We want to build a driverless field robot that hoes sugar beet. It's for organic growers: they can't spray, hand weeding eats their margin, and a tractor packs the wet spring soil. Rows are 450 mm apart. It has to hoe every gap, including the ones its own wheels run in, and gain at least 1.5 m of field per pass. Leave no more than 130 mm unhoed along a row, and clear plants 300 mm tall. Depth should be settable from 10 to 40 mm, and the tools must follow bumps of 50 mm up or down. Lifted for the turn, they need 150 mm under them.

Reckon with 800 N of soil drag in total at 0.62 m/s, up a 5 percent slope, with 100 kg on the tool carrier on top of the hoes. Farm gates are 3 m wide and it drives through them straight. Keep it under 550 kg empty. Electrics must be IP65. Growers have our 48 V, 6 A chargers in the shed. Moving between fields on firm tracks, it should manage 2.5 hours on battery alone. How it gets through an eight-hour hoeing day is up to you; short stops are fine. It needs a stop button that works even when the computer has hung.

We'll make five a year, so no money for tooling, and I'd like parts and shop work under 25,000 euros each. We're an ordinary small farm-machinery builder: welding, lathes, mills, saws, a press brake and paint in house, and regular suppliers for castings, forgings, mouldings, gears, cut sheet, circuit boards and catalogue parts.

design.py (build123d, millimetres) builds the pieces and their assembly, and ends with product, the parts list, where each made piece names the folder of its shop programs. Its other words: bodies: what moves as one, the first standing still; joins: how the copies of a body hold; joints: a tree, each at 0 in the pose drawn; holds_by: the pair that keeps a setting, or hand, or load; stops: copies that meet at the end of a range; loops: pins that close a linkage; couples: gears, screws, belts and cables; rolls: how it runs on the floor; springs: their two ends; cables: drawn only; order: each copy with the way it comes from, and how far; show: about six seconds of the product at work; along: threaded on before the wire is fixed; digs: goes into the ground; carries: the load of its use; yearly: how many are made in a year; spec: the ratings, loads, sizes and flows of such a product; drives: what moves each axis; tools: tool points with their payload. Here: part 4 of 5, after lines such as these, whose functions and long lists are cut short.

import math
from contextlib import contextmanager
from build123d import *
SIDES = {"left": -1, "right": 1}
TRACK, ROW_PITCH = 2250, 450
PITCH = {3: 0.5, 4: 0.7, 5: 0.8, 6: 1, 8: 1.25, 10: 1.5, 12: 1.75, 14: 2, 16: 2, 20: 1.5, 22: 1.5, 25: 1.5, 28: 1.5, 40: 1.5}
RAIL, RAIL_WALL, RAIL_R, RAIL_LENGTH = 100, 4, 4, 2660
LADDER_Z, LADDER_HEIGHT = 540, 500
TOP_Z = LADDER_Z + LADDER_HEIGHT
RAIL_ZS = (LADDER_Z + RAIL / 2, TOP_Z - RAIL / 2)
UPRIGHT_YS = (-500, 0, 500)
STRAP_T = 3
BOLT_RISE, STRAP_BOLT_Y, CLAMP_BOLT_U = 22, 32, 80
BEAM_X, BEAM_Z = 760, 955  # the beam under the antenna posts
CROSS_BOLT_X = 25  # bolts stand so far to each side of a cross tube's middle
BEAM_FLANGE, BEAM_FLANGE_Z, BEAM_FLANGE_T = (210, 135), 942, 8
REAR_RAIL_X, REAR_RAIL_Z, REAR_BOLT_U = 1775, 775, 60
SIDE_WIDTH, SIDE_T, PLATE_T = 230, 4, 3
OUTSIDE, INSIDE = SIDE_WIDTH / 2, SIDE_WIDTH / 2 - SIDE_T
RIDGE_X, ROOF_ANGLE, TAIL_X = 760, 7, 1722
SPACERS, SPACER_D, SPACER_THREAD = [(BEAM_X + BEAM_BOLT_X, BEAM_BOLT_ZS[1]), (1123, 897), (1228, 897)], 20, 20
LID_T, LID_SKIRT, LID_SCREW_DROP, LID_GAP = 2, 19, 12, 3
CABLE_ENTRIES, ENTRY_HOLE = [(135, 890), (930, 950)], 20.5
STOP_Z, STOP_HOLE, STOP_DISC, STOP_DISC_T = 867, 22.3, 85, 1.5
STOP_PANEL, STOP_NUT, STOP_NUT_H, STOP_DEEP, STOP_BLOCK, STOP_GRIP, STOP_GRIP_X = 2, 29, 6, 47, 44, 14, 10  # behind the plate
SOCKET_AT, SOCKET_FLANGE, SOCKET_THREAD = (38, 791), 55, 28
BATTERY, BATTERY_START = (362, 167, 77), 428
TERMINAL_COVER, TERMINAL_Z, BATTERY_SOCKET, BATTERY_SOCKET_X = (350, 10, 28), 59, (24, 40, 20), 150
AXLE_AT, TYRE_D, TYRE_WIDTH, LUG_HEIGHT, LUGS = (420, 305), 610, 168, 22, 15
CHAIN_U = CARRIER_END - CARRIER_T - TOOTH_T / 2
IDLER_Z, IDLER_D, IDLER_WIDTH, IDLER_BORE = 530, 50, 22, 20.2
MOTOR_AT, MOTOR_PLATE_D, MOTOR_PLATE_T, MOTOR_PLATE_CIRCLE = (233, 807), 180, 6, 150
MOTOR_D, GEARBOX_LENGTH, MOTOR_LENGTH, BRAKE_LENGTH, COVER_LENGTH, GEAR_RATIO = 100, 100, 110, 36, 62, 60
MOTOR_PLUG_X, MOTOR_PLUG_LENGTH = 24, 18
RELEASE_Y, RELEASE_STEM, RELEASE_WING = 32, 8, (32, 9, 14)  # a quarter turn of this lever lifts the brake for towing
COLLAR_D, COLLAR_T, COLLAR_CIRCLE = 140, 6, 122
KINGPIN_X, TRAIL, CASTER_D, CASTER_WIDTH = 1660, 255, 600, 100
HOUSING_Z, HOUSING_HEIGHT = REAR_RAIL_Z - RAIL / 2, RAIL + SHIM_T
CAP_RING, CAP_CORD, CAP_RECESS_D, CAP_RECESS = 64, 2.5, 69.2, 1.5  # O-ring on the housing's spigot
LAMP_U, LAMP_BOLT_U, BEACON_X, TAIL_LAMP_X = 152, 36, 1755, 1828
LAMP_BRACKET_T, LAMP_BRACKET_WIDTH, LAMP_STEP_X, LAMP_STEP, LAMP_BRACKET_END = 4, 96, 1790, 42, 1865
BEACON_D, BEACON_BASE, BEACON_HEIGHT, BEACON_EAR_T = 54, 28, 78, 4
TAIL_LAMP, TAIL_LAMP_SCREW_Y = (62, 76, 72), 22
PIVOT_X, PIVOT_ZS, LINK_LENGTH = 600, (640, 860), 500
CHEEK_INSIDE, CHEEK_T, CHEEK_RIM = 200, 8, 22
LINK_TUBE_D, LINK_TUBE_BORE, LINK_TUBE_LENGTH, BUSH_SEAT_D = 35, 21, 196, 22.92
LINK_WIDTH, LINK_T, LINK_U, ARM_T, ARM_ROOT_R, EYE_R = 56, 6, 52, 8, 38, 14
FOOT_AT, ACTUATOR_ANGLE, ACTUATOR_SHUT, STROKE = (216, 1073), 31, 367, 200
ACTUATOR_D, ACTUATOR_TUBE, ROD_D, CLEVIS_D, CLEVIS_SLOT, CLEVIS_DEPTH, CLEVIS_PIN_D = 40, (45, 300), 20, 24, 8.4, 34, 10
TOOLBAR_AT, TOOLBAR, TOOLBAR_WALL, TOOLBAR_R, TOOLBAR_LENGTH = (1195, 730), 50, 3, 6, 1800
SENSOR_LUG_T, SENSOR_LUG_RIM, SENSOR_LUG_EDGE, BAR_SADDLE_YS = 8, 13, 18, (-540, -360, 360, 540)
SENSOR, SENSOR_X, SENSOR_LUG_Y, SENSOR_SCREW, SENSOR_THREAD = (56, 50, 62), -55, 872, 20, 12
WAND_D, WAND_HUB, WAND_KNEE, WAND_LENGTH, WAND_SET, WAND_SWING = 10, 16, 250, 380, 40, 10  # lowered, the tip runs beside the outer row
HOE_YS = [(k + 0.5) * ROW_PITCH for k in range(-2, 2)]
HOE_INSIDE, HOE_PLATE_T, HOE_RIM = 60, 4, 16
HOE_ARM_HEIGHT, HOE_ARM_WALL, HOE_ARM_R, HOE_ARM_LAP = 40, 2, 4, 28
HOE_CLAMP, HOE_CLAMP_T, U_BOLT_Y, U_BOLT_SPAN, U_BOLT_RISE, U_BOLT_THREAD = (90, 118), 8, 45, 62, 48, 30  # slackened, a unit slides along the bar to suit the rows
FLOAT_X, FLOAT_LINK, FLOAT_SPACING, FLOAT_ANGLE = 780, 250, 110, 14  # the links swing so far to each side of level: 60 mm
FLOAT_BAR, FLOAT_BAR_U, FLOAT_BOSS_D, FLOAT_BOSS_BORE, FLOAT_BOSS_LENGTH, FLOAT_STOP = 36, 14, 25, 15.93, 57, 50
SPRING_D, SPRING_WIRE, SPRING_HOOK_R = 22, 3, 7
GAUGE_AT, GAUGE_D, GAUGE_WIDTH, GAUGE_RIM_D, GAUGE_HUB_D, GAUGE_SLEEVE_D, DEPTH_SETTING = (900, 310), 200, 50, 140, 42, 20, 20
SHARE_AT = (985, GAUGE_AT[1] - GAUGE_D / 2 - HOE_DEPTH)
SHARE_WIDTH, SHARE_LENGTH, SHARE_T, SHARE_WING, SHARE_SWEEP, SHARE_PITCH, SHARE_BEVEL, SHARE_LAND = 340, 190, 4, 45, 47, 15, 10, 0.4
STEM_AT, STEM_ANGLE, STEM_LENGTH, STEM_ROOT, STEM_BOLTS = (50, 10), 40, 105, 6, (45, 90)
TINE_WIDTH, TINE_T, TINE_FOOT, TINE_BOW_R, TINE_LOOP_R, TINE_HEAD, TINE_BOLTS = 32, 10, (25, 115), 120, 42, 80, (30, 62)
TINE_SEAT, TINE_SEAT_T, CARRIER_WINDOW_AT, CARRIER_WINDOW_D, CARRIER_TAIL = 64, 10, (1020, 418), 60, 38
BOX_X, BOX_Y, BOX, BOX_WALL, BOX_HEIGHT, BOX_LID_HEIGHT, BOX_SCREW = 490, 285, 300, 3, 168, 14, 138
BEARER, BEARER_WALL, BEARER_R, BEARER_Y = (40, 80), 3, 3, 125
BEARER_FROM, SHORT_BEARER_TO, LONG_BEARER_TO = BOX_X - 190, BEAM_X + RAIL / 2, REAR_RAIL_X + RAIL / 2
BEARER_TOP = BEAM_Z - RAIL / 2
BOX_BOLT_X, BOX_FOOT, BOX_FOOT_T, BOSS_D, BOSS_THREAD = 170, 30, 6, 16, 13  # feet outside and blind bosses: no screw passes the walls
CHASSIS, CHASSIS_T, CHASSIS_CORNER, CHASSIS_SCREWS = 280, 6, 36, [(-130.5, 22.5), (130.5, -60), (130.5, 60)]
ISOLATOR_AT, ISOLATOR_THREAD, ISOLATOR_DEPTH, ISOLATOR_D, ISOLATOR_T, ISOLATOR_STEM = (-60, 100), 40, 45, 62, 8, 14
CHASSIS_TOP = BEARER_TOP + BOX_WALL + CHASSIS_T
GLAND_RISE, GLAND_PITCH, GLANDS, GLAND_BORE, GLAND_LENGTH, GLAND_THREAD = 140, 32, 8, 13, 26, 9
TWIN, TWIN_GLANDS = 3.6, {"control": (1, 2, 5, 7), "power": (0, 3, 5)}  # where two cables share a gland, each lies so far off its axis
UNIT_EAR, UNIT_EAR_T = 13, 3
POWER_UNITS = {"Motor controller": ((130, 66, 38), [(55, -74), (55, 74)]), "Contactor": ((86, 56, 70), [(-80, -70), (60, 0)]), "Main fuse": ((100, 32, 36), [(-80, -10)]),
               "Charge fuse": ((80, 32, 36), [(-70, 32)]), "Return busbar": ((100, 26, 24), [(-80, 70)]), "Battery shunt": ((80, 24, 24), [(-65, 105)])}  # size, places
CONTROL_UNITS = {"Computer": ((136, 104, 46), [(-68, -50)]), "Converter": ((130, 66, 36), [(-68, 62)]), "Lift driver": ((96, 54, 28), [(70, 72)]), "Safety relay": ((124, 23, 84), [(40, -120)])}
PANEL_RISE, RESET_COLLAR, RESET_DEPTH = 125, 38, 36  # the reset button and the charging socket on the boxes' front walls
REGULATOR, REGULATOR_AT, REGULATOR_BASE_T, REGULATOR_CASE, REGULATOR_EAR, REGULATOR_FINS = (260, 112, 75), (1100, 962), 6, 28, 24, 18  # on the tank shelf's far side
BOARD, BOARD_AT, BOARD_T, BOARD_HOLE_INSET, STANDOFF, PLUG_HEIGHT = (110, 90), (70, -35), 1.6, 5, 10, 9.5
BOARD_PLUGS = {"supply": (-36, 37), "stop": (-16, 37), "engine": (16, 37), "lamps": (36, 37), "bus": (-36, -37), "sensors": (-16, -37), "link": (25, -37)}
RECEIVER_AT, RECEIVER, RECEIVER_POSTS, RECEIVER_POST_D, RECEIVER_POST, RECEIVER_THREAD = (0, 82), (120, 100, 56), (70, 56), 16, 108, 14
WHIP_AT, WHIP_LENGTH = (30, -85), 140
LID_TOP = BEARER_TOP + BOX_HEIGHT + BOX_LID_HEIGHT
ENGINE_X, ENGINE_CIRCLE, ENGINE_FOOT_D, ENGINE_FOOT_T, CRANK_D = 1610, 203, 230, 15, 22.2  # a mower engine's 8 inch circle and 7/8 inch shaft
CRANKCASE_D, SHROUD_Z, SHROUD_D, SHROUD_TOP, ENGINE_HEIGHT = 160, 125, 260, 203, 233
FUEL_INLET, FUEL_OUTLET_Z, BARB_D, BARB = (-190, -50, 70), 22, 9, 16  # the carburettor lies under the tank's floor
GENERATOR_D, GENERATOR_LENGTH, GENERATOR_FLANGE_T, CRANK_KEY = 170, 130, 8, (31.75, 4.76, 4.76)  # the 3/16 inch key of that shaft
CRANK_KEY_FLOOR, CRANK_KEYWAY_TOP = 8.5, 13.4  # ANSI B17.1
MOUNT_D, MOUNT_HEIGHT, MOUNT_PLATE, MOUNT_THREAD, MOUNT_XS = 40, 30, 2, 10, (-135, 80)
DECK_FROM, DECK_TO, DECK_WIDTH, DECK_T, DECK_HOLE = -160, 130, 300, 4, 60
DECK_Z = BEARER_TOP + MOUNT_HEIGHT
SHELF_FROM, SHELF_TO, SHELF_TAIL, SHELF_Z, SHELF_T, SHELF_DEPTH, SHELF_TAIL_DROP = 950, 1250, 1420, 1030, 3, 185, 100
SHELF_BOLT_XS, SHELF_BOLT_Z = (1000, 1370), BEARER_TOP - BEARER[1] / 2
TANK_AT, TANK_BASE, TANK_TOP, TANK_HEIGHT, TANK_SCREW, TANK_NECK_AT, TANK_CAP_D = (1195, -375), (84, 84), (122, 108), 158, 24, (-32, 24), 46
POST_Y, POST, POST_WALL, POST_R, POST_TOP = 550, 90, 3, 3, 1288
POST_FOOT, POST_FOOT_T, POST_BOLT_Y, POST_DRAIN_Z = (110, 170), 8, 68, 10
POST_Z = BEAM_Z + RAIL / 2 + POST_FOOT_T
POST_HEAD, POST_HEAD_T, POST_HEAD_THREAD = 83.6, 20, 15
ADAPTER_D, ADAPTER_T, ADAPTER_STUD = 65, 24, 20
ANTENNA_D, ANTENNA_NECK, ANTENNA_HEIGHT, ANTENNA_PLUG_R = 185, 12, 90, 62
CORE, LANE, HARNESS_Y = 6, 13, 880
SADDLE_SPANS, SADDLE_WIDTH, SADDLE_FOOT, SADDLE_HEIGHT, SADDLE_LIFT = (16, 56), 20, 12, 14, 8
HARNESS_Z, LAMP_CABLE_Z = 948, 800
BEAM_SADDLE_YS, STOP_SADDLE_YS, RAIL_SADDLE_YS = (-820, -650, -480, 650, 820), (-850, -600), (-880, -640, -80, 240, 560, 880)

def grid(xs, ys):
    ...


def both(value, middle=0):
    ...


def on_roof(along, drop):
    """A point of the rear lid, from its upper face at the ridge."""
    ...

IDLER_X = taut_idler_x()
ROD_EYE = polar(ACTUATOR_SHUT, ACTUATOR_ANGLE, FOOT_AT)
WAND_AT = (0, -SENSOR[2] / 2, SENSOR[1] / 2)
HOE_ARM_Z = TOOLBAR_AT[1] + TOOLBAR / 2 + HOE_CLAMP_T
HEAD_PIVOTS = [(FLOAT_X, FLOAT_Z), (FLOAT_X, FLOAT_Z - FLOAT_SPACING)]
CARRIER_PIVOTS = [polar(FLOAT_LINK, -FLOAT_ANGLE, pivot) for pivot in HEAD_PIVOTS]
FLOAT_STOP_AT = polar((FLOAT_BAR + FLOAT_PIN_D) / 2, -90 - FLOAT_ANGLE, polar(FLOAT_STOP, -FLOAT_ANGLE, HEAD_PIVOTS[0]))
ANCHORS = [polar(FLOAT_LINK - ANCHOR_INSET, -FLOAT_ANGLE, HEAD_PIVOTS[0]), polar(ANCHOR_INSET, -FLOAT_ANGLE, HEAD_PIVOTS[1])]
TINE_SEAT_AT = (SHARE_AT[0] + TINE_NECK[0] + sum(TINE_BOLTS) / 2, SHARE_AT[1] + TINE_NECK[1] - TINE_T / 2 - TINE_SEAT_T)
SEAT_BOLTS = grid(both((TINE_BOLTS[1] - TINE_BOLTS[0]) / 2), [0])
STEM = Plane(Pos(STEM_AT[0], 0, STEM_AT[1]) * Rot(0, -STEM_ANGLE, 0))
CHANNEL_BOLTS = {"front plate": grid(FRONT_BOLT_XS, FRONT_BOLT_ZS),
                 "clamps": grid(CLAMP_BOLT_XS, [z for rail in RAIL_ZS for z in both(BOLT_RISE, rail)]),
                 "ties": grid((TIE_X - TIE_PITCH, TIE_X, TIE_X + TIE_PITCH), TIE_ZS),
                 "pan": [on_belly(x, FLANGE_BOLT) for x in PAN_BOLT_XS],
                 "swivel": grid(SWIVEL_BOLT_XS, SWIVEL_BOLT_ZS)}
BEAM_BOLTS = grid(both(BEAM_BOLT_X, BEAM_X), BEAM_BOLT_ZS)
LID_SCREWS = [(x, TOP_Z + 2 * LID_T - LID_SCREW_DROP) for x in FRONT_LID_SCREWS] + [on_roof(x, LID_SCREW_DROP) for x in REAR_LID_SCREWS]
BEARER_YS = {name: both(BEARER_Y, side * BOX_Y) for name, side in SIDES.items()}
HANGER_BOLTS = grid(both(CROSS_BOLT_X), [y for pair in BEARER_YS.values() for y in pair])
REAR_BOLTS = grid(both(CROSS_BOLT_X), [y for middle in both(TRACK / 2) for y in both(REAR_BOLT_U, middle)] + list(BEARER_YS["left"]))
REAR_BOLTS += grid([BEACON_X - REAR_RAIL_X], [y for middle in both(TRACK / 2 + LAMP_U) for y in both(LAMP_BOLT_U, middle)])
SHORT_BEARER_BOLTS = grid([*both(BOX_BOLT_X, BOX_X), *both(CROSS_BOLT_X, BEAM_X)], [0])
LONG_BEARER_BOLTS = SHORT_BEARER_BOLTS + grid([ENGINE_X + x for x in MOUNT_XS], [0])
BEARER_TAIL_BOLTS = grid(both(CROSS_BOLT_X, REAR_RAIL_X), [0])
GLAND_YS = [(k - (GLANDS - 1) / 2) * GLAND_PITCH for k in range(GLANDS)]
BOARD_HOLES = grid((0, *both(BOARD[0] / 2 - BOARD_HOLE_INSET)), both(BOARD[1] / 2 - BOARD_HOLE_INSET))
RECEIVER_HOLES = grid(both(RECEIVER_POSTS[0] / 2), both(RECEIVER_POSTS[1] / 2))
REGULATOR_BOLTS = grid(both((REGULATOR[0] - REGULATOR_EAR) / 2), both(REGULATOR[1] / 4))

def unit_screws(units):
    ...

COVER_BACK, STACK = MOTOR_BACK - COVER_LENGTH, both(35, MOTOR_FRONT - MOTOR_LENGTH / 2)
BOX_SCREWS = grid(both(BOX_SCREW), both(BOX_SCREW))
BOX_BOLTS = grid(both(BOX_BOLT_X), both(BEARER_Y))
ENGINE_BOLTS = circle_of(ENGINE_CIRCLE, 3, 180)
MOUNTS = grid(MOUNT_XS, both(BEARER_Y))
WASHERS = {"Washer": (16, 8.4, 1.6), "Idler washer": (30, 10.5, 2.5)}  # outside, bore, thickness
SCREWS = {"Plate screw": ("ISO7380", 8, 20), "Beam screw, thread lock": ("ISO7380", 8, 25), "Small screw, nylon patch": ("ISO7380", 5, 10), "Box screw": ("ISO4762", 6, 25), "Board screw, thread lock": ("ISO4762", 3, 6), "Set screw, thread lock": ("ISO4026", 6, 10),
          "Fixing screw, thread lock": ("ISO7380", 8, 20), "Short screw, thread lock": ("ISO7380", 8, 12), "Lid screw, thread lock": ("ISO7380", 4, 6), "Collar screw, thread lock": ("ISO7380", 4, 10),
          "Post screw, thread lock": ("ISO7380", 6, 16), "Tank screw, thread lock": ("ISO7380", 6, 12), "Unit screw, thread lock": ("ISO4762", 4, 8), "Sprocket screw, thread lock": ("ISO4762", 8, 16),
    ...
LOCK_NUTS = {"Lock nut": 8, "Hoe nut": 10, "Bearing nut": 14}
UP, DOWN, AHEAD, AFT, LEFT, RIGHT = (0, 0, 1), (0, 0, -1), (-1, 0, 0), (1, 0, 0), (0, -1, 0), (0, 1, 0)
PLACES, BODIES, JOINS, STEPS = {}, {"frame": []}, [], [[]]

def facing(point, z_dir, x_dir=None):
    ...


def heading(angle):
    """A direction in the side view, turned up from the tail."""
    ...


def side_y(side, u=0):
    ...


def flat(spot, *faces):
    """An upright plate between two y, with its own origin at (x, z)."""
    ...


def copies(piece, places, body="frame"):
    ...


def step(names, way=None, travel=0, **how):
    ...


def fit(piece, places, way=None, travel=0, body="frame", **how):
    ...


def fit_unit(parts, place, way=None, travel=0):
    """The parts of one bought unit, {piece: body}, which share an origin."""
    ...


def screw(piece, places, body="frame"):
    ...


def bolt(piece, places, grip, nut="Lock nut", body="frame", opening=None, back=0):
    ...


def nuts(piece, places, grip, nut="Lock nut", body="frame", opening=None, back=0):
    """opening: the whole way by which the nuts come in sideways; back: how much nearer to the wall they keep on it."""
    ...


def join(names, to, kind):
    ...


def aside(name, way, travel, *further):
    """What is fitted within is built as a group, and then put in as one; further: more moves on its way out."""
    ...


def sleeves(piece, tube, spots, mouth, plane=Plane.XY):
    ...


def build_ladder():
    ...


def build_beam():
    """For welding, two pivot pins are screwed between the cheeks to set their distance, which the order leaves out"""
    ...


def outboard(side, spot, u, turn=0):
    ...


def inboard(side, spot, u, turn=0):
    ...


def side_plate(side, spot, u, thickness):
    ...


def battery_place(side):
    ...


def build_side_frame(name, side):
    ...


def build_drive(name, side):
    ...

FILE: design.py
def bolt_side_frame(side):
    y = side_y(side)
    bolt("Frame bolt", [facing((-PLATE_T, *spot), AHEAD) for rail in RAIL_ZS for spot in grid(both(CLAMP_BOLT_U, y), both(BOLT_RISE, rail))], RAIL + 2 * PLATE_T)
    for head, u in ((outboard, OUTSIDE), (inboard, -OUTSIDE)):
        for spot in CHANNEL_BOLTS["clamps"]:
            nuts("Plate screw", [head(side, spot, u)], SIDE_T + PLATE_T)
    bolt("Beam screw, thread lock", [inboard(side, spot, -OUTSIDE - BEAM_FLANGE_T) for spot in BEAM_BOLTS if spot not in SPACERS], BEAM_FLANGE_T + SIDE_T, opening=Vector(heading(40)) * 140, back=5)
    screw("Beam screw, thread lock", [inboard(side, spot, -OUTSIDE - BEAM_FLANGE_T) for spot in BEAM_BOLTS if spot in SPACERS])
    fit("Rail shim", Pos(REAR_RAIL_X, y, HOUSING_Z + RAIL), AFT, RAIL + 10)
    bolt("Frame bolt", [Pos(*spot, HOUSING_Z + HOUSING_HEIGHT + PLATE_T) for spot in grid(both(CROSS_BOLT_X, REAR_RAIL_X), both(REAR_BOLT_U, y))], HOUSING_HEIGHT + 2 * PLATE_T)
    fit("Chain", flat((0, 0), side_y(side, CHAIN_U)), in_place="wound")  # laid on open and closed with its connecting link


def build_link(name, z):
    body, xs = f"{name} link", (PIVOT_X, PIVOT_X + LINK_LENGTH)
    bars = fit("Link bar", flat((PIVOT_X, z), -LINK_U), body=body)
    tubes = fit("Link tube", [facing((x, 0, z), RIGHT) for x in xs], RIGHT, LINK_TUBE_LENGTH, body)
    if name == "upper":
        join(fit("Lift arm", flat((PIVOT_X, z), ARM_T / 2), RIGHT, LINK_TUBE_LENGTH, body), tubes[:1], "weld")
    join(bars + fit("Link bar", flat((PIVOT_X, z), LINK_U + LINK_T), RIGHT, LINK_TUBE_LENGTH, body), tubes, "weld")
    for hand in (-1, 1):
        for bush, tube in zip(fit("Pivot bush", [facing((x, hand * LINK_TUBE_LENGTH / 2, z), (0, hand, 0)) for x in xs], (0, hand, 0), 30, body), tubes):
            join([bush], [tube], "press")
    for x, carrier in zip(xs, ("frame", "toolbar")):
        fit("Pivot pin", facing((x, -CHEEK_INSIDE / 2, z), RIGHT), RIGHT, CHEEK_INSIDE + 10, carrier)


def pin_screws(x, body):
    for hand in (-1, 1):
        screw("Pin screw, thread lock", [facing((x, hand * (CHEEK_INSIDE / 2 + CHEEK_T), z), (0, hand, 0)) for z in PIVOT_ZS], body)


def sensor_place(side):
    return facing((TOOLBAR_AT[0] + SENSOR_X, side * (SENSOR_LUG_Y + SENSOR_LUG_T), TOOLBAR_AT[1]), (0, side, 0), (-side, 0, 0))


def build_toolbar():
    (x, z), body = TOOLBAR_AT, "toolbar"
    bar = fit("Toolbar", Pos(x, 0, z), body=body)
    for side in SIDES.values():
        for plate, y, thickness in (("Headstock plate", CHEEK_INSIDE / 2, CHEEK_T), ("Sensor lug", SENSOR_LUG_Y, SENSOR_LUG_T)):
            join(fit(plate, flat(TOOLBAR_AT, side * y, side * (y + thickness)), (0, side, 0), TOOLBAR_LENGTH / 2, body), bar, "weld")
    join(fit("Cable saddle", [facing((x + TOOLBAR / 2, y, z), AFT) for y in BAR_SADDLE_YS], AFT, 15, body), bar, "glue")
    for name, side in SIDES.items():
        fit_unit({"Row sensor": body, "Row feeler": f"{name} feeler"}, sensor_place(side), (0, side, 0), 20)
        screw("Post screw, thread lock", [sensor_place(side) * Pos(0, rise, -SENSOR_LUG_T) * Rot(180, 0, 0) for rise in both(SENSOR_SCREW)], body)


def crosswise(spot, y, way=RIGHT):
    return facing((spot[0], y, spot[1]), way)


def weld_hoe_plates(piece, y, to, body):
    for hand in (-1, 1):
        join(fit(piece, flat((0, 0), y + hand * HOE_INSIDE / 2, y + hand * (HOE_INSIDE / 2 + HOE_PLATE_T)), (0, hand, 0), 20, body), to, "weld")


def pivot_bolts(spots, y, body):
    bolt("Pivot bolt", [crosswise(spot, y + HOE_INSIDE / 2 + HOE_PLATE_T) for spot in spots], HOE_INSIDE + 2 * HOE_PLATE_T, body=body)


def build_float_link(hoe, y, level):
    """The upper link is the lower one turned end for end."""
    body, pivots = f"{hoe} {('upper', 'lower')[level]} link", (HEAD_PIVOTS[level], CARRIER_PIVOTS[level])
    x, z = pivots[1 - level]
    bar = lambda u: facing((x, y + u, z), RIGHT, heading(180 * (1 - level) - FLOAT_ANGLE))
    bars = fit("Float bar", bar(-FLOAT_BAR_U - HOE_PLATE_T), body=body)
    bosses = fit("Float boss", [crosswise(pivot, y) for pivot in pivots], RIGHT, HOE_INSIDE, body)
    anchor = fit("Spring anchor", crosswise(ANCHORS[level], y), RIGHT, HOE_INSIDE, body)
    join(bars + fit("Float bar", bar(FLOAT_BAR_U), RIGHT, HOE_INSIDE, body), bosses + anchor, "weld")
    for hand in (-1, 1):
        for bush, boss in zip(fit("Float bush", [crosswise(pivot, y + hand * FLOAT_BOSS_LENGTH / 2, (0, hand, 0)) for pivot in pivots], (0, hand, 0), 20, body), bosses):
            join([bush], [boss], "press")
    for pivot, carrier in zip(pivots, ("toolbar", hoe)):
        fit("Float sleeve", crosswise(pivot, y), RIGHT, HOE_INSIDE + 10, carrier)


def build_hoe_carrier(hoe, y):
    seat, share = Pos(TINE_SEAT_AT[0], y, TINE_SEAT_AT[1]), Pos(SHARE_AT[0], y, SHARE_AT[1])
    weld_hoe_plates("Hoe carrier plate", y, fit("Tine seat", seat, body=hoe), hoe)
    fit("Spring tine", share, body=hoe, path=[[0, 0, 2], [2 * TINE_BOW_R, 0, 0]])
    screw("Hoe bolt", [seat * Pos(*spot) * Rot(180, 0, 0) for spot in SEAT_BOLTS], hoe)
    for nut in [seat * Pos(*spot, TINE_SEAT_T + TINE_T) for spot in SEAT_BOLTS]:
        fit("Hoe nut", nut, body=hoe, path=[[0, 0, 20], [CARRIER_WINDOW_AT[0] + CARRIER_WINDOW_D / 4 - nut.position.X, 0, 0], [0, HOE_INSIDE, 0]])
    fit("Hoe share", share, heading(STEM_ANGLE + 90), 20, hoe)
    bolt("Share screw", [share * STEM.location * Pos(along, 0, SHARE_T) for along in STEM_BOLTS], SHARE_T + TINE_T, body=hoe)
    fit_unit({"Gauge tyre": f"{hoe} wheel", "Gauge rim": f"{hoe} wheel", "Gauge sleeve": f"{hoe} axle"}, crosswise(GAUGE_AT, y), AHEAD, GAUGE_D)
    pivot_bolts([GAUGE_AT], y, f"{hoe} axle")


def build_row_unit(hoe, y):
    """For welding, sleeves are bolted between each pair of plates to set their distance, which the order leaves out"""
    bar = Pos(TOOLBAR_AT[0], y, TOOLBAR_AT[1])
    with aside(f"{hoe} head", UP, 20, [RAIL, 0, 0], [0, 0, LADDER_HEIGHT]):
        clamp = fit("Hoe clamp", bar * Pos(0, 0, TOOLBAR / 2), body="toolbar")
        arm = fit("Hoe arm", Pos(0, y, HOE_ARM_Z + HOE_ARM_HEIGHT / 2), UP, 20, "toolbar")
        join(arm, clamp, "weld")
        weld_hoe_plates("Hoe head plate", y, arm, "toolbar")
    fit("U-bolt", [bar * Pos(0, u, 0) for u in both(U_BOLT_Y)], DOWN, TOOLBAR + U_BOLT_RISE, "toolbar")
    fit("Hoe nut", [bar * Pos(*spot, TOOLBAR / 2 + HOE_CLAMP_T) for spot in grid(both(U_BOLT_SPAN / 2), both(U_BOLT_Y))], UP, 20, "toolbar")
    for level, name in enumerate(("upper", "lower")):
        with aside(f"{hoe} {name} link", DOWN, FLOAT_LINK):
            build_float_link(hoe, y, level)
    fit("Float sleeve", crosswise(FLOAT_STOP_AT, y), heading(180 - FLOAT_ANGLE), 80, "toolbar")
    pivot_bolts(HEAD_PIVOTS + [FLOAT_STOP_AT], y, "toolbar")
    (high_x, high_z), (x, z) = ANCHORS
    slope = math.degrees(math.atan2(high_z - z, high_x - x))
    fit("Hoe spring", facing((x, y, z), heading(slope), heading(slope + 90)), body=f"{hoe} lower link", turn={"at": [x, y, z], "axis": list(RIGHT), "angle": 2 * FLOAT_ANGLE},
        path=[[SPRING_D * v for v in heading(slope + 90)], [FLOAT_LINK * v for v in heading(-FLOAT_ANGLE)]])
    with aside(f"{hoe} carrier", DOWN, FLOAT_LINK):
        build_hoe_carrier(hoe, y)
    pivot_bolts(CARRIER_PIVOTS, y, hoe)


ACTUATOR_PLACE = facing((FOOT_AT[0], 0, FOOT_AT[1]), heading(ACTUATOR_ANGLE), heading(ACTUATOR_ANGLE - 90))


def build_lift():
    for name, z in zip(("upper", "lower"), PIVOT_ZS[::-1]):
        with aside(f"{name} link", DOWN, ROD_EYE[1] - LADDER_Z):
            build_link(name, z)
    pin_screws(PIVOT_X, "frame")
    with aside("toolbar", AFT, 100):
        build_toolbar()
    pin_screws(PIVOT_X + LINK_LENGTH, "toolbar")
    fit_unit({"Actuator housing": "actuator", "Actuator rod": "actuator rod"}, ACTUATOR_PLACE, heading(ACTUATOR_ANGLE + 90), 60)
    for (x, z), body in ((FOOT_AT, "actuator"), (ROD_EYE, "actuator rod")):
        head = facing((x, CLEVIS_D / 2, z), RIGHT)
        pin = fit("Clevis pin", head, RIGHT, 40, body)
        join(fit("Clevis clip", head * Pos(0, 0, -CLEVIS_D - 1.33), AHEAD, 20, body), pin, "snap")


def build_bearers():
    for k, tube in enumerate(Pos(0, y, BEARER_TOP - BEARER[1] / 2) for y in BEARER_YS["left"]):
        with aside(f"long bearer {k + 1}", AFT, LONG_BEARER_TO - BEARER_FROM + 10):
            fit("Long bearer", tube)
            sleeves("Bearer sleeve", tube, LONG_BEARER_BOLTS, BEARER[1] / 2)
            sleeves("Bearer sleeve", tube, BEARER_TAIL_BOLTS, -BEARER[1] / 2)
            sleeves("Shelf sleeve", tube, grid(SHELF_BOLT_XS, [0]), BEARER[0] / 2, Plane.XZ)
    for k, tube in enumerate(Pos(0, y, BEARER_TOP - BEARER[1] / 2) for y in BEARER_YS["right"]):
        with aside(f"short bearer {k + 1}", AFT, SHORT_BEARER_TO - BEARER_FROM + 10):
            fit("Short bearer", tube)
            sleeves("Bearer sleeve", tube, SHORT_BEARER_BOLTS, BEARER[1] / 2)
    heads = [Pos(BEAM_X + x, y, BEAM_Z + RAIL / 2) for x, y in HANGER_BOLTS]
    bolt("Bearer bolt", heads + [Pos(x, y, BEARER_TOP) for x, _ in BEARER_TAIL_BOLTS for y in BEARER_YS["left"]], RAIL + BEARER[1])


def box_place(side):
    return Pos(BOX_X, side * BOX_Y, BEARER_TOP)


def gland_place(side, k):
    return facing((BOX_X + BOX / 2, side * BOX_Y + GLAND_YS[k], BEARER_TOP + GLAND_RISE), AFT)


def panel_place(side):
    return facing((BOX_X - BOX / 2, side * BOX_Y, BEARER_TOP + PANEL_RISE), AHEAD)


ISOLATOR_PLACE = facing((BOX_X + ISOLATOR_AT[0], BOX_Y + BOX / 2, BEARER_TOP + ISOLATOR_AT[1]), RIGHT)


def build_box(name, side, units):
    box, floor = box_place(side), CHASSIS_TOP - BEARER_TOP
    with aside(f"{name} box", UP, 20):
        fit(f"{name.capitalize()} enclosure", box)
        with aside(f"{name} chassis", UP, BOX_HEIGHT):
            fit(f"{name.capitalize()} chassis", box * Pos(0, 0, BOX_WALL))
            for piece, (_, spots) in units.items():
                fit(piece, [box * Pos(*spot, floor) for spot in spots], UP, 20)
            screw("Unit screw, thread lock", [box * Pos(*spot, floor + UNIT_EAR_T) for spot in unit_screws(units)])
            if name == "control":
                board = box * Pos(*BOARD_AT, floor + STANDOFF)
                fit("Board standoff", [board * Pos(*spot, -STANDOFF) for spot in BOARD_HOLES], UP, 15)
                fit("Safety board", board, UP, 20)
                screw("Board screw, thread lock", [board * Pos(*spot, BOARD_T) for spot in BOARD_HOLES])
        screw("Post screw, thread lock", [box * Pos(*spot, floor) for spot in CHASSIS_SCREWS])
        for piece, twin in (("Cable gland", False), ("Twin gland", True)):
            fit(piece, [gland_place(side, k) for k in range(GLANDS) if (k in TWIN_GLANDS[name]) == twin], AFT, 15)
        fit("Gland nut", [gland_place(side, k) * Pos(0, 0, -BOX_WALL) * Rot(180, 0, 0) for k in range(GLANDS)], AHEAD, 15)
        fitting, nut = ("Charging socket", "Socket nut") if name == "power" else ("Reset button", "Reset nut")
        fit(fitting, panel_place(side), AHEAD, RESET_DEPTH + 10)
        fit(nut, panel_place(side) * Pos(0, 0, -BOX_WALL) * Rot(180, 0, 0), AFT, RESET_DEPTH + 10)
        if name == "power":
            fit_unit({"Isolator body": "frame", "Isolator key": "isolator key"}, ISOLATOR_PLACE, RIGHT, ISOLATOR_DEPTH + 10)
            fit("Isolator nut", ISOLATOR_PLACE * Pos(0, 0, -BOX_WALL) * Rot(180, 0, 0), LEFT, ISOLATOR_DEPTH + 10)
    bolt("Box bolt", [box * Pos(*spot, -BEARER[1]) * Rot(180, 0, 0) for spot in BOX_BOLTS], BEARER[1] + BOX_FOOT_T, opening=Vector(0, side * BOX, 0))


def close_boxes():
    left, right = [box_place(side) * Pos(0, 0, BOX_HEIGHT) for side in SIDES.values()]
    gasket = lambda place, cover: join(fit("Box gasket", place, DOWN, 10), cover, "glue")
    with aside("control box lid", UP, 20):
        gasket(left, fit("Control box lid", left))
        deck = left * Pos(*RECEIVER_AT, BOX_LID_HEIGHT)
        screw("Post stud, thread lock", [deck * Pos(*spot, SCREWS["Post stud, thread lock"][2] / 2) for spot in RECEIVER_HOLES])
        fit("Receiver post", [deck * Pos(*spot) for spot in RECEIVER_HOLES], UP, 20)
        fit("Receiver tray", deck * Pos(0, 0, RECEIVER_POST), UP, 20)
        tray = deck * Pos(0, 0, RECEIVER_POST + COLLAR_T)
        screw("Post screw, thread lock", [tray * Pos(*spot) for spot in RECEIVER_HOLES])
        fit("Receiver", tray, UP, 20)
        screw("Small screw, nylon patch", [tray * Pos(*spot, 3) for spot in grid(both(RECEIVER[0] / 2 + 7), both(RECEIVER[1] / 4))])
        fit("Modem antenna", left * Pos(*WHIP_AT, BOX_LID_HEIGHT), UP, BOX_LID_HEIGHT + 10)
    with aside("power box lid", UP, 20):
        gasket(right, fit("Power box lid", right))
    screw("Box screw", [lid * Pos(*spot, BOX_LID_HEIGHT) for lid in (left, right) for spot in BOX_SCREWS])


ENGINE_PLACE = Pos(ENGINE_X, -BOX_Y, DECK_Z + DECK_T)
TANK_PLACE = Pos(*TANK_AT, SHELF_Z)
REGULATOR_PLACE = facing((REGULATOR_AT[0], BEARER_YS["left"][1] + BEARER[0] / 2 + SHELF_T, REGULATOR_AT[1]), RIGHT)


def build_generator_set():
    deck, washer = ENGINE_PLACE * Pos(0, 0, -DECK_T), WASHERS["Washer"][2]
    feet = [deck * Pos(*spot, -MOUNT_HEIGHT) for spot in MOUNTS]
    for foot in feet:
        step(copies("Mount plate", [foot, foot * Pos(0, 0, MOUNT_HEIGHT) * Rot(180, 0, 0)]) + copies("Mount rubber", foot), UP, 20)
    under = [foot * Pos(0, 0, -BEARER[1]) * Rot(180, 0, 0) for foot in feet]
    fit("Washer", under, DOWN, 10)
    screw("Mount bolt, thread lock", [place * Pos(0, 0, washer) for place in under])
    with aside("generator set", UP, GENERATOR_LENGTH + 10):
        fit("Engine deck", deck)
        fit_unit({"Engine block": "frame", "Engine shroud": "frame", "Engine silencer": "frame", "Crankshaft": "crank"}, ENGINE_PLACE, UP, 70)
        fit("Crank key", ENGINE_PLACE * Pos(CRANK_KEY_FLOOR, 0, -40), AFT, 15, "crank")
        fit_unit({"Generator housing": "frame", "Generator rotor": "crank"}, deck, DOWN, 70)
        screw("Engine screw, thread lock", [deck * Pos(*spot, -GENERATOR_FLANGE_T) * Rot(180, 0, 0) for spot in ENGINE_BOLTS])
    screw("Short screw, thread lock", [ENGINE_PLACE * Pos(*spot) for spot in MOUNTS])
    with aside("tank", UP, SHELF_DEPTH):
        fit("Tank shelf", facing((0, -BOX_Y, SHELF_Z), DOWN))
        step(copies("Fuel tank", TANK_PLACE) + copies("Tank cap", TANK_PLACE * Pos(*TANK_NECK_AT, TANK_HEIGHT)), UP, 20)
        screw("Tank screw, thread lock", [TANK_PLACE * Pos(*spot, -SHELF_T) * Rot(180, 0, 0) for spot in grid(both(TANK_SCREW), both(TANK_SCREW))])
        fit("Charge regulator", REGULATOR_PLACE, RIGHT, 20)
        bolt("Strap screw", [REGULATOR_PLACE * Pos(*spot, REGULATOR_BASE_T) for spot in REGULATOR_BOLTS], REGULATOR_BASE_T + SHELF_T)
    for hand, y in zip((-1, 1), BEARER_YS["left"]):
        heads = [facing((x, y + hand * (BEARER[0] / 2 + SHELF_T), SHELF_BOLT_Z), (0, hand, 0)) for x in SHELF_BOLT_XS]
        fit("Washer", [head * Pos(0, 0, -SHELF_T - BEARER[0] - washer) for head in heads], (0, -hand, 0), 10)
        bolt("Cross bolt", heads, SHELF_T + BEARER[0] + washer)


def antenna_place(side):
    """With its socket outboard."""
    return facing((BEAM_X, side * POST_Y, POST_TOP + ADAPTER_T), UP, (0, side, 0))


def build_post(name, side):
    y = side * POST_Y
    with aside(f"{name} post", UP, 20):
        foot = fit("Post foot", Pos(BEAM_X, y, POST_Z - POST_FOOT_T))
        join(fit("Antenna post", Pos(BEAM_X, y, POST_Z), UP, 20), foot, "weld")
        fit("Post head", Pos(BEAM_X, y, POST_TOP - POST_HEAD_T), UP, 30)
        for way in (AHEAD, AFT, LEFT, RIGHT):
            screw("Post screw, thread lock", [facing(Vector(BEAM_X, y, POST_TOP - POST_HEAD_T / 2) + Vector(way) * POST / 2, way)])
    bolt("Frame bolt", [Pos(*spot, POST_Z) for spot in grid(both(CROSS_BOLT_X, BEAM_X), both(POST_BOLT_Y, y))], RAIL + POST_FOOT_T)
    fit("Antenna adapter", Pos(BEAM_X, y, POST_TOP), UP, 25)  # set with thread lock
    fit("Antenna", antenna_place(side), UP, 25)


def lamp_places(side):
    bracket = Pos(BEACON_X, side_y(side, LAMP_U), REAR_RAIL_Z + RAIL / 2)
    return bracket, bracket * Pos(0, 0, LAMP_BRACKET_T), bracket * Pos(TAIL_LAMP_X - BEACON_X, 0, LAMP_STEP + LAMP_BRACKET_T)


def finish_side(name, side):
    bracket, beacon, lamp = lamp_places(side)
    with aside(f"{name} tail lamp", UP, 20):
        fit("Lamp bracket", bracket)
        fit("Tail lamp", lamp, UP, 20)
        screw("Small screw, nylon patch", [lamp * Pos(0, y, -LAMP_BRACKET_T) * Rot(180, 0, 0) for y in both(TAIL_LAMP_SCREW_Y)])
    fit_unit({"Beacon base": "frame", "Beacon lens": "frame"}, beacon, UP, 20)
    bolt("Frame bolt", [beacon * Pos(0, y, BEACON_EAR_T) for y in both(LAMP_BOLT_U)], RAIL + LAMP_BRACKET_T + BEACON_EAR_T)
    x, z = on_roof(0, 0)
    fit("Front lid", facing((0, side_y(side), TOP_Z + 2 * LID_T), DOWN), UP, 30)
    fit("Rear lid", facing((x, side_y(side), z), heading(-90 - ROOF_ANGLE), heading(-ROOF_ANGLE)), UP, 30)
    screw("Lid screw, thread lock", [outboard(side, spot, OUTSIDE + LID_T) for spot in LID_SCREWS])
    screw("Lid screw, thread lock", [inboard(side, spot, -OUTSIDE - LID_T) for spot in LID_SCREWS[1:]])
    fit("Lid tab", side_plate(side, LID_SCREWS[0], -OUTSIDE - 2 * LID_T, LID_T), (0, -side, 0), 10)
    screw("Collar screw, thread lock", [inboard(side, LID_SCREWS[0], -OUTSIDE - 2 * LID_T)])
    join(fit("Rail cap", facing((RAIL / 2, side * RAIL_LENGTH / 2, RAIL_ZS[1]), (0, side, 0)), (0, side, 0), 25), ["Front rail-2"], "press")


def fit_saddles():
    rows = [("Harness saddle", AFT, [(BEAM_X + RAIL / 2, y, HARNESS_Z, "Middle beam-1") for y in BEAM_SADDLE_YS]),
            ("Cable saddle", AHEAD, [(BEAM_X - RAIL / 2, y, BEAM_Z, "Middle beam-1") for y in STOP_SADDLE_YS]),
            ("Cable saddle", AHEAD, [(REAR_RAIL_X - RAIL / 2, y, LAMP_CABLE_Z, "Rear rail-1") for y in RAIL_SADDLE_YS]),
            ("Cable saddle", AFT, [(RAIL + STRAP_T, y, CABLE_ENTRIES[0][1] - TWIN, f"Upright strap-{2 * k + 2}") for k, y in enumerate(UPRIGHT_YS)])]
    for piece, way, spots in rows:
        for *spot, carrier in spots:
            join(fit(piece, facing(spot, way), way, 15), [carrier], "glue")


def build_robot():
    build_ladder()
    for name, side in SIDES.items():
        with aside(f"{name} side frame", (0, side, 0), RAIL_LENGTH / 2 - TRACK / 2 + OUTSIDE + 10):
            build_side_frame(name, side)
            build_drive(name, side)
        if side < 0:
            with aside("middle beam", RIGHT, 20):
                build_beam()
    with aside("rear rail", AFT, RAIL + 10):
        rail = Pos(REAR_RAIL_X, 0, REAR_RAIL_Z)
        fit("Rear rail", rail)
        sleeves("Rail sleeve", rail, REAR_BOLTS, RAIL / 2)
    for side in SIDES.values():
        bolt_side_frame(side)
    build_lift()
    for k, y in enumerate(HOE_YS):
        build_row_unit(f"hoe {k + 1}", y)
    build_bearers()
    build_generator_set()
    build_box("control", SIDES["left"], CONTROL_UNITS)
    build_box("power", SIDES["right"], POWER_UNITS)
    close_boxes()
    for name, side in SIDES.items():
        build_post(name, side)
        finish_side(name, side)
    fit_saddles()


build_robot()


def placed(piece, shape):
    return [place * shape for place in PLACES[piece]]


# ---------------------------------------------------------------- cables

def cable(d, route, finish="black rubber", bend=0):
    """Along the corners of a route, each (x, y, z) or (x, y, z, body), rounded to four diameters or, past the first, to bend."""
    corners, bodies = [Vector(*tuple(p)[:3]) for p in route], [(*p, "frame")[3] for p in route]
    legs = [b - a for a, b in zip(corners, corners[1:])]
    turns = [0, *[max(bend if k else 0, 4 * d) * math.tan(math.radians(a.get_angle(b)) / 2) for k, (a, b) in enumerate(zip(legs, legs[1:]))], 0]
    points = [(bodies[0], corners[0], legs[0])]
    for k in range(1, len(legs)):
        cut = turns[k] * min(1, *[legs[j].length / (turns[j] + turns[j + 1]) for j in (k - 1, k)])
        points += [(bodies[k], corners[k] - legs[k - 1].normalized() * cut, legs[k - 1]), (bodies[k], corners[k] + legs[k].normalized() * cut, legs[k])]
    points.append((bodies[-1], corners[-1], legs[-1]))
    points = [p for p, after in zip(points, points[1:]) if (p[1] - after[1]).length > 1] + points[-1:]
    return {"d": d, "finish": finish, "through": [[body, [round(v, 1) for v in at], [round(v, 3) for v in way.normalized()]] for body, at, way in points]}


def point(place, *local):
    return tuple((place * Pos(*local)).position)


def terminal(piece, along=0, across=0, copy=0):
    """On the terminal block of a unit in one of the boxes."""
    return point(PLACES[piece][copy], along, across, {**POWER_UNITS, **CONTROL_UNITS}[piece][0][2])


def plug(name, along=0):
    return point(PLACES["Safety board"][0], BOARD_PLUGS[name][0] + along, BOARD_PLUGS[name][1], BOARD_T + PLUG_HEIGHT)


def isolator_stud(x):
    return point(ISOLATOR_PLACE, x, 0, -ISOLATOR_DEPTH)


def jumper(a, b, d, finish="black rubber"):
    """An arch between two terminals in a box."""
    z = max(a[2], b[2]) + 5 * d
    return cable(d, [a, (*a[:2], z), (*b[:2], z), b], finish)


def leave_box(start, side, gland, x, core=0):
    """Up from a terminal and back through a gland as far as x; core is -1 or 1 where two cores share the gland."""
    _, y, z = gland_place(side, gland).position
    return [start, (start[0], y, z + core * TWIN), (x, y, z + core * TWIN)]


def along_beam(start, gland, side, lane, core=0):
    """From the power box to one side frame, on the beam's rear face; to the left it climbs over the cheeks."""
    x, low, high = BEAM_X + RAIL / 2 + 7, BEARER_TOP + 25 + LANE * lane, TOP_Z - 4 + LANE * lane
    route = leave_box(start, 1, gland, x, core)
    y = route[-1][1]
    if side < 0:
        return route + [(x, CHEEK_INSIDE / 2 + 20, high), (x, -CHEEK_INSIDE / 2 - 20, high), (x, -CHEEK_INSIDE - 20, low), (x, -HARNESS_Y, low)]
    return route[:-1] + [(x + 25, y, route[-1][2]), (x, y + 110, low), (x, HARNESS_Y, low)]


def drive_cables(side):
    copy, (x, z) = (side + 1) // 2, MOTOR_AT
    plug_y = side_y(side, OUTSIDE + COVER_BACK - MOTOR_PLUG_LENGTH)
    for lane, (d, finish, gland, along, plug_x) in enumerate(((11, "black rubber", 1 + 5 * copy, -20, x + MOTOR_PLUG_X), (8, "#a8a0a8 rubber", 2 + 5 * copy, -20, x - MOTOR_PLUG_X))):
        y = side * (HARNESS_Y + 14 * lane)
        route = along_beam(terminal("Motor controller", along, 24 * lane - 12, copy), gland, side, lane)[:-1]
        beam_x, _, level = route[-1]
        sag = [(plug_x + 150, y, z - 80), (plug_x, y - side * 20, z - 80)] if lane else [(plug_x + 150, y, z)]
        yield cable(d, route + [(beam_x, y, level), (beam_x, y, BEARER_TOP - 70), *sag, (plug_x, y - side * 20 * lane, z), (plug_x, plug_y, z)], finish)


def battery_cables(side):
    """The left pack's minus goes to the shunt, the right pack's plus to the isolator; a stud of the fuse block joins the two packs. Each pair ends in a keyed plug."""
    copy, (x, z) = (side + 1) // 2, CABLE_ENTRIES[1]
    pole = lambda core, rise=0: point(battery_place(side), BATTERY_SOCKET_X, side * core * BATTERY_SOCKET[1] / 4, BATTERY[2] + BATTERY_SOCKET[2] + rise)
    ends = [(terminal("Battery shunt", -12), terminal("Main fuse", 18, -5)), (terminal("Main fuse", 18, 5), isolator_stud(9))][copy]
    for core, start, finish in zip((-1, 1), ends, ("black rubber", "red rubber")):
        route, inside, level = along_beam(start, 3 + 2 * copy, side, 2.3 + 0.3 * core, core), side_y(side, 32 - INSIDE), z + core * TWIN
        yield cable(CORE, route + [(x, side * HARNESS_Y, level), (x, inside, level), (SPACERS[-1][0] + 45 + 8 * core, inside, level - 20), pole(core, 60), pole(core)], finish)


def lamp_cables(side):
    """Over the beam, along a long bearer and the rear rail, and in an arch over the tail."""
    _, beacon, lamp = lamp_places(side)
    behind, lane = BEAM_X + RAIL / 2 + 60, -BOX_Y + side * (BEARER_Y - 25)
    for core, end, top in ((-1, point(beacon, 0, -side * (BEACON_D / 2 - 2), 18), TOP_Z - 10), (1, point(lamp, -TAIL_LAMP[0] / 2, -side * 15, 40), TOP_Z + 20)):
        x, z = REAR_RAIL_X - RAIL / 2 - SADDLE_LIFT, LAMP_CABLE_Z + TWIN * core
        route = leave_box(plug("lamps", 3 * side + core), -1, (3 + side) // 2, behind + 3 * core, core)
        route += [(behind + 3 * core, lane, z), (x, lane, z), (x, side_y(side, -OUTSIDE - 50 - 10 * core), z), (x, side_y(side, -OUTSIDE - 30 - 10 * core), TOP_Z - 90)]
        arch = [(x + 10, side_y(side, -60), top), (x + 5, side_y(side, 60), top)]
        last = [(end[0], end[1] - side * 45, end[2] + 70), (end[0], end[1] - side * 45, end[2])] if core < 0 else [(end[0] - 60, end[1], end[2] + 20)]
        yield cable(CORE, route + arch + last + [end], bend=60)


def stop_cables():
    """Two loops, each a screened pair, from the safety relay through the stop button and both pendant sockets, whose caps bridge them."""
    (x, z), beam = CABLE_ENTRIES[0], BEAM_X - RAIL / 2 - SADDLE_LIFT
    contacts = lambda rise: (STOP_DEEP - PLATE_T - STOP_DISC_T, side_y(-1), STOP_Z + rise)
    socket = lambda side, rise=0: (SOCKET_AT[0], side_y(side, OUTSIDE - 20), SOCKET_AT[1] + rise)
    route = leave_box(terminal("Safety relay", 26), -1, 0, beam)
    yield cable(CORE, route + [(beam, -POST_Y + 60, BEAM_Z), (beam, -HARNESS_Y - 50, BEAM_Z), (x + 100, -HARNESS_Y - 60, z + TWIN), (x, -HARNESS_Y - 60, z + TWIN), (x, side_y(-1), z + TWIN), (x - 50, side_y(-1), STOP_Z + STOP_GRIP_X), contacts(STOP_GRIP_X)])
    yield cable(CORE, [contacts(-STOP_GRIP_X), (x - 40, side_y(-1), STOP_Z - STOP_GRIP_X), (x - 40, side_y(-1), SOCKET_AT[1] + 5), (SOCKET_AT[0], side_y(-1, 20), SOCKET_AT[1] + 5), socket(-1, 5)])
    across = [[(x, side_y(side, -60), z - TWIN), (x, side * HARNESS_Y, z - TWIN), (RAIL + STRAP_T + SADDLE_LIFT, side * (UPRIGHT_YS[-1] + RAIL), z - TWIN)] for side in SIDES.values()]
    ends = [[socket(side, -5), (SOCKET_AT[0], side_y(side, -40), SOCKET_AT[1] - 5), (x, side_y(side, -60), SOCKET_AT[1] + 20)] for side in SIDES.values()]
    yield cable(CORE, ends[0] + across[0] + (ends[1] + across[1])[::-1])

def top_cables():
    receiver, green, rear = PLACES["Receiver"][0], "#2f7068 rubber", BEAM_X - RAIL / 2 - 10
    jack = lambda y, out=0: point(receiver, RECEIVER[0] / 2 + out, y, RECEIVER[2] / 2)
    left, right = [point(antenna_place(side), ANTENNA_PLUG_R, 0, 0) for side in SIDES.values()]
    yield cable(5, [left, (*left[:2], POST_TOP - 30), (rear - 20, left[1] + 10, POST_TOP - 70), (rear - 20, -BOX_Y - 130, LID_TOP + 65), (rear - 70, -BOX_Y - 80, POST_TOP - 10), jack(-25, 50), jack(-25)], bend=50)
    yield cable(5, [right, (*right[:2], POST_TOP - 10), (BEAM_X - 35, right[1] + 70, POST_TOP - 30), (BEAM_X - 35, right[1] + 70, LID_TOP - 40), (rear - 10, right[1], LID_TOP - 10), (rear + 50, BOX_Y, LID_TOP), (rear + 50, -CHEEK_INSIDE / 2, LID_TOP), jack(25, 70), jack(25)])
    route = leave_box(terminal("Computer", 25, 20), -1, 4, rear)
    side = point(receiver, -30, -RECEIVER[1] / 2, RECEIVER[2] - 16)
    yield cable(7, route + [(rear, route[-1][1], LID_TOP + 25), (BOX_X + 70, -BOX_Y - 45, LID_TOP + 15), (BOX_X, -BOX_Y - 30, side[2] + 45), (side[0], side[1] - 35, side[2] + 10), side], green, 40)
    whip = point(PLACES["Modem antenna"][0], 0, 0, -BOX_LID_HEIGHT)
    modem = terminal("Computer", 25, -20)
    yield cable(3, [whip, (*whip[:2], whip[2] - 50), (*modem[:2], whip[2] - 70), modem])
    route = leave_box(terminal("Lift driver", 10), -1, 6, rear)
    lead = lambda out: (*point(ACTUATOR_PLACE, 0, -ACTUATOR_D / 2 - out, ACTUATOR_TUBE[1] - 70), "actuator")
    yield cable(7, route + [(rear, route[-1][1], LID_TOP + 20), (BOX_X + 60, -CHEEK_INSIDE / 2 - 15, LID_TOP + 10), (BOX_X - 90, -CHEEK_INSIDE / 2, LID_TOP - 20), (BOX_X - 20, -CHEEK_INSIDE / 2, LID_TOP + 110), lead(45), lead(0)], green)
    for side in SIDES.values():
        x, z, y = TOOLBAR_AT[0] + TOOLBAR / 2 + SADDLE_LIFT, TOOLBAR_AT[1], -CHEEK_INSIDE / 2 - 24 + 3 * side
        route = leave_box(plug("sensors", 3 * side), -1, 5, BEAM_X + RAIL / 2 + 35, side)
        sensor = lambda rise: point(sensor_place(side), 0, SENSOR[2] / 2 + rise, SENSOR[1] / 2)
        loop = [(BEAM_X + RAIL / 2 + 35, y, BEAM_Z), (BEAM_X + 130, y, PIVOT_ZS[0] - 60), (x - 200, y, PIVOT_ZS[0] - 60)]
        clear, (inner, outer) = x + 22, BAR_SADDLE_YS[2:]
        along_bar = [(clear, side * (inner - 70), z), (x, side * (inner - 25), z), (x, side * (outer + 25), z), (clear, side * (outer + 70), z), (clear, side * (SENSOR_LUG_Y - 110), z)]
        carried = [(x - 90, y, z - 55), (clear, y, z - 55), *along_bar, (x, side * (SENSOR_LUG_Y - 50), z + 75), sensor(45), sensor(0)]
        yield cable(CORE, route + loop + [(*spot, "toolbar") for spot in carried], green)


def engine_cables():
    (x, y, z), lane = ENGINE_PLACE.position, BEARER_YS["left"][1] - BEARER[0] / 2 - 8
    lead = lambda end, out=0: point(REGULATOR_PLACE, end * (REGULATOR[0] / 2 - REGULATOR_EAR + out), 0, REGULATOR_CASE - 10)
    route = along_beam(terminal("Charge fuse", 12), 4, -1, 3.5)[:-3]
    yield cable(11, route + [(BEAM_X + 130, 0, route[-1][2]), lead(-1, 90), lead(-1)])
    yield cable(11, [lead(1), (SHELF_TAIL, *lead(1)[1:]), (SHELF_TAIL, lane - 30, REGULATOR_AT[1]), (SHELF_TAIL, y, z - 80), (x - GENERATOR_D / 2, y, z - 80)])
    route = leave_box(plug("engine"), -1, 3, BEAM_X + RAIL / 2 + 50)
    yield cable(CORE, route + [(SHELF_FROM - 30, y, z + 40), (x - CRANKCASE_D / 2, y, z + 40)])
    outlet, inlet = point(TANK_PLACE, TANK_BASE[0] / 2 + 1 + BARB, 0, FUEL_OUTLET_Z), point(ENGINE_PLACE, FUEL_INLET[0] - BARB, *FUEL_INLET[1:])
    yield cable(8, [outlet, (outlet[0] + 40, *outlet[1:]), (inlet[0] - 40, *inlet[1:]), inlet])  # the fuel hose falls all the way; its clips are left off


def box_cables():
    red, grey, x = "red rubber", "#a8a0a8 rubber", BEAM_X - 20
    for core, start, end, finish in ((-1, terminal("Main fuse", -6, -5), terminal("Converter", 20, 10), red), (1, terminal("Contactor", 0, -10), plug("link"), grey)):
        yield cable(CORE, [start] + leave_box((*start[:2], CHASSIS_TOP + 100), 1, 0, x + 4 * core, core) + leave_box(end, -1, GLANDS - 1, x + 4 * core, core)[::-1], finish)
    for stud_at, fuse in ((isolator_stud(-9), terminal("Main fuse", 6, 5)), (isolator_stud(9), terminal("Charge fuse", 4, 5))):
        yield cable(CORE, [stud_at, (stud_at[0], fuse[1], stud_at[2]), fuse], red)
    for back, end in ((point(panel_place(1), 0, 0, -20), terminal("Charge fuse", -14, -5)), (point(panel_place(-1), 0, 0, -RESET_DEPTH), terminal("Safety relay", -26))):
        yield cable(4, [back, (back[0] + 25, *back[1:]), (*end[:2], back[2]), end])
    yield jumper(terminal("Battery shunt", 12), terminal("Return busbar", 15), CORE)
    yield jumper(terminal("Battery shunt"), terminal("Charge fuse", -14, 5), 3, grey)
    yield jumper(terminal("Return busbar"), terminal("Charge fuse", -5), CORE)
    yield jumper(terminal("Return busbar", 22, 0), terminal("Main fuse", -6, 5), 4)
    yield jumper(terminal("Main fuse", -18, -5), terminal("Contactor", -14, 0), CORE, red)
    yield jumper(terminal("Contactor", 14), terminal("Contactor", -14, 0, 1), CORE, red)
    yield jumper(terminal("Contactor", 0, 10), terminal("Contactor", 0, 10, 1), 4, grey)
    for copy in (0, 1):
        yield jumper(terminal("Contactor", 14, 16 * copy - 8, 1), terminal("Motor controller", 10, -12, copy), CORE, red)
        yield jumper(terminal("Return busbar", -10 - 10 * copy), terminal("Motor controller", 10, 12, copy), CORE)
        yield jumper(terminal("Contactor", 0, 0, copy), terminal("Motor controller", 26, 0, copy), 4, grey)
    yield jumper(terminal("Converter", 20, -10), plug("supply"), 4, red)
    yield jumper(terminal("Converter", -10, -10), terminal("Computer", -10, 20), 4, red)
    yield jumper(terminal("Converter", 0, 10), terminal("Safety relay", -13), 4, red)
    yield jumper(terminal("Safety relay", 13), terminal("Lift driver", -15, 8), 4, red)
    yield jumper(terminal("Safety relay"), plug("stop"), 4, red)
    yield jumper(terminal("Computer", 10, -20), plug("bus"), 4, grey)
    yield jumper(terminal("Computer", 10, 20), terminal("Lift driver", -15, -8), 4, grey)


# ---------------------------------------------------------------- what is made and what is bought

def made(material, finish, *names, **more):
    return {name: {"folder": name.lower().replace(" ", "_"), "material": material, "finish": finish, **more} for name in names}


def bought(name, parts):
    """parts: {piece: (material, finish, grams, further words)}"""
    return {piece: {"bought": name, "material": material, "finish": finish, "grams": grams, **(more[0] if more else {})} for piece, (material, finish, grams, *more) in parts.items()}


def threads(*rows):
    """rows: (male, diameter, pitch, from, to)"""
    return {"threads": [{"male": male, "d": d, "pitch": pitch, "from": list(start), "to": list(end)} for male, d, pitch, start, end in rows]}


def tapped(thread, spots, mouth, floor):
    return [(False, thread, PITCH[thread], (*spot, mouth), (*spot, floor)) for spot in spots]


def stud(thread, root, tip, pitch=None):
    return True, thread, pitch or PITCH[thread], (0, 0, root), (0, 0, tip)


def hinge(name, on, moves, at, axis, **more):
    return {"name": name, "type": "hinge", "on": on, "moves": moves, "at": list(at), "axis": list(axis), **more}


def copy_of(piece, side):
    return f"{piece}-{1 if side < 0 else 2}"


def side_joints(name, side):
    y = side_y(side)
    return [hinge(f"{name} drive", "frame", f"{name} wheel", (AXLE_AT[0], y, AXLE_AT[1]), LEFT),
            hinge(f"{name} pinion", "frame", f"{name} pinion", (MOTOR_AT[0], side_y(side, OUTSIDE), MOTOR_AT[1]), LEFT),
            hinge(f"{name} rotor", "frame", f"{name} rotor", (MOTOR_AT[0], side_y(side, OUTSIDE + sum(STACK) / 2), MOTOR_AT[1]), LEFT),
            hinge(f"{name} brake release", "frame", f"{name} brake release", point(outboard(side, MOTOR_AT, OUTSIDE), 0, RELEASE_Y, COVER_BACK), LEFT, range=[0, 90],
                  holds_by=[copy_of("Motor cover", side), copy_of("Brake release", side)]),  # its cam has a detent at each end
            hinge(f"{name} idler", "frame", f"{name} idler", (IDLER_X, side_y(side, CHAIN_U), IDLER_Z), LEFT),
            hinge(f"{name} swivel", "frame", f"{name} fork", (KINGPIN_X, y, REAR_RAIL_Z), UP),
            hinge(f"{name} caster", f"{name} fork", f"{name} caster wheel", (KINGPIN_X + TRAIL, y, CASTER_D / 2), LEFT),
            hinge(f"{name} feeler", "toolbar", f"{name} feeler", point(sensor_place(side), *WAND_AT), AFT, range=list(both(WAND_SWING)), holds_by=[copy_of("Row sensor", side), copy_of("Row feeler", side)])]  # a spring in the sensor centres it


def hoe_joints(k, y):
    hoe, at = f"hoe {k + 1}", lambda spot: (spot[0], y, spot[1])
    return [hinge(f"{hoe} float", "toolbar", f"{hoe} upper link", at(HEAD_PIVOTS[0]), LEFT, range=[0, 2 * FLOAT_ANGLE]),
            hinge(f"{hoe} lower link", "toolbar", f"{hoe} lower link", at(HEAD_PIVOTS[1]), LEFT),
            hinge(f"{hoe} carrier", f"{hoe} upper link", hoe, at(CARRIER_PIVOTS[0]), LEFT),
            {"name": f"{hoe} depth", "type": "slide", "on": hoe, "moves": f"{hoe} axle", "at": list(at(GAUGE_AT)), "axis": list(UP), "range": list(both(DEPTH_SETTING)),
             "holds_by": [f"Gauge sleeve-{k + 1}", f"Hoe carrier plate-{2 * k + 2}"]},
            hinge(f"{hoe} wheel", f"{hoe} axle", f"{hoe} wheel", at(GAUGE_AT), LEFT)]


def all_hoes(joint, value):
    return {f"hoe {k + 1} {joint}": value for k in range(len(HOE_YS))}


def side_couples(name, side):
    pair = lambda *pieces: [copy_of(piece, side) for piece in pieces]
    return [{"follows": f"{name} pinion", "drive": f"{name} drive", "between": pair("Motor sprocket", "Wheel sprocket"), "belt": copy_of("Chain", side)},
            {"follows": f"{name} idler", "drive": f"{name} drive", "between": pair("Idler roller", "Wheel sprocket"), "belt": copy_of("Chain", side)},
            {"follows": f"{name} rotor", "drive": f"{name} pinion", "ratio": GEAR_RATIO, "between": pair("Motor rotor", "Gearbox output"), "unit": True}]


STEEL, STAINLESS, ALUMINIUM, ABS = "steel C45", "stainless steel 304", "aluminium 6061-T6", "ABS"
SHEET, BRIGHT, ANODISED, ZINC, BLACK, GREY = "#9a9088 stainless steel", "#c8c5c2 aluminium", "#222224 aluminium", "zinc steel", "black plastic", "#a4a6a3 paint"
BOX_THREADS = threads(*tapped(6, BOX_SCREWS, BOX_HEIGHT, BOX_HEIGHT - 16), *tapped(6, CHASSIS_SCREWS, BOX_WALL, BOX_WALL - BOSS_THREAD))

PIECES = {
    **made("aluminium 6063-T6", BRIGHT, "Front rail", "Upright", "Middle beam", "Rear rail", "Long bearer", "Short bearer", "Antenna post"),
    **made("aluminium 5052-H32", BRIGHT, "Upright strap", "Front lid", "Lid tab", "Rear lid", "Tank shelf", "Lamp bracket"),
    **made(ALUMINIUM, BRIGHT, "Beam flange", "Lift cheek", "Foot plate", "Foot lug", "Post foot", "Post head", "Power chassis", "Control chassis", "Receiver post", "Receiver tray", "Motor collar", "Swivel cap", "Caster spacer", "Battery frame"),
    **made(ALUMINIUM, BRIGHT, "Rail sleeve", "Bearer sleeve", "Shelf sleeve"),
    **made(ALUMINIUM, ANODISED, "Antenna adapter"),
    **made(STAINLESS, SHEET, "Outer plate", "Inner plate", "Front plate", "Rail clamp", "Tie channel", "Belly pan", "Swivel channel", "Rail shim", "Battery strap", "Bearing doubler", "Motor plate", "Fork crown", "Fork leg", "Engine deck"),
    **made(STAINLESS, "stainless steel", "Spacer rod", "Idler stud", "Idler nut plate", "End washer", "Axle sleeve", "Hub spacer", "Caster axle", "Pivot pin", "Float sleeve"),
    **made(STEEL, ZINC, "Wheel hub", "Axle bearing housing", "Swivel housing"),
    **made(STEEL, "#7a3a34 paint", "Sprocket hub"),
    **made(STEEL, "blackened steel", "Wheel sprocket"),
    **made("alloy steel 42CrMo4", ZINC, "Drive axle", "Kingpin"),
    **made("structural steel S355", "#3c4846 paint", "Link tube", "Link bar", "Toolbar", "Headstock plate", "Sensor lug", "Lift arm"),
    **made("structural steel S355", "#3c4846 paint", "Hoe clamp", "Hoe arm", "Hoe head plate", "Float bar", "Float boss", "Spring anchor", "Hoe carrier plate", "Tine seat"),
    **made("acetal (POM)", BLACK, "Idler roller"),
    **made("aluminium 5052-H32", "#35301e paint", "Blanking strip"),
    **made("FR4", "green plastic", "Safety board"),
    **{name: {"bought": f"{standard} M{thread}x{length}", "material": STAINLESS, "finish": "stainless steel"} for name, (standard, thread, length) in SCREWS.items()},
    **{name: {"bought": f"ISO7040 M{thread}", "material": STAINLESS, "finish": "stainless steel"} for name, thread in LOCK_NUTS.items()},
    "Cap ring": {"bought": f"ORING {CAP_RING}x{CAP_CORD}", "material": "rubber NBR", "finish": "black rubber"},
    "Washer": {"bought": "ISO7089 M8"},
    "Clevis clip": {"bought": "DIN6799 8", "flexible": True},
    **bought("ball bearing 6204-2RS, 20 x 47 x 14, sealed on both sides and greased for life", {
        "Caster bearing outer ring": ("bearing steel 100Cr6", "steel", 77), "Caster bearing inner ring": ("bearing steel 100Cr6", "steel", 33)}),
    **bought("large washer ISO7093 M10", {"Idler washer": (STAINLESS, "stainless steel", 12)}),
    **bought("ribbed tube plug 100 x 100, wall 4", {"Rail cap": ("HDPE", "#4a4b50 plastic", 58)}),
    **bought("lock nut for a cable gland M20 x 1.5", {"Gland nut": ("PA6", BLACK, 2, threads(*tapped(20, [(0, 0)], 0, 5)))}),
    **bought("sealed lead-acid battery pack 24 V 22 Ah: two bonded blocks, 70 A fuse under a sealed terminal cover, keyed two-pole socket 80 A", {"Battery": (ABS, "#2f6f9f plastic", 13200)}),
    **bought("self-adhesive pad 80 x 40 x 10, firm closed-cell EPDM foam, 70 kPa", {"Battery pad": ("foam", "black rubber", 4)}),
    **bought("emergency stop legend plate 85 mm", {"Stop disc": ("PVC", "#d8b820 plastic", 11)}),
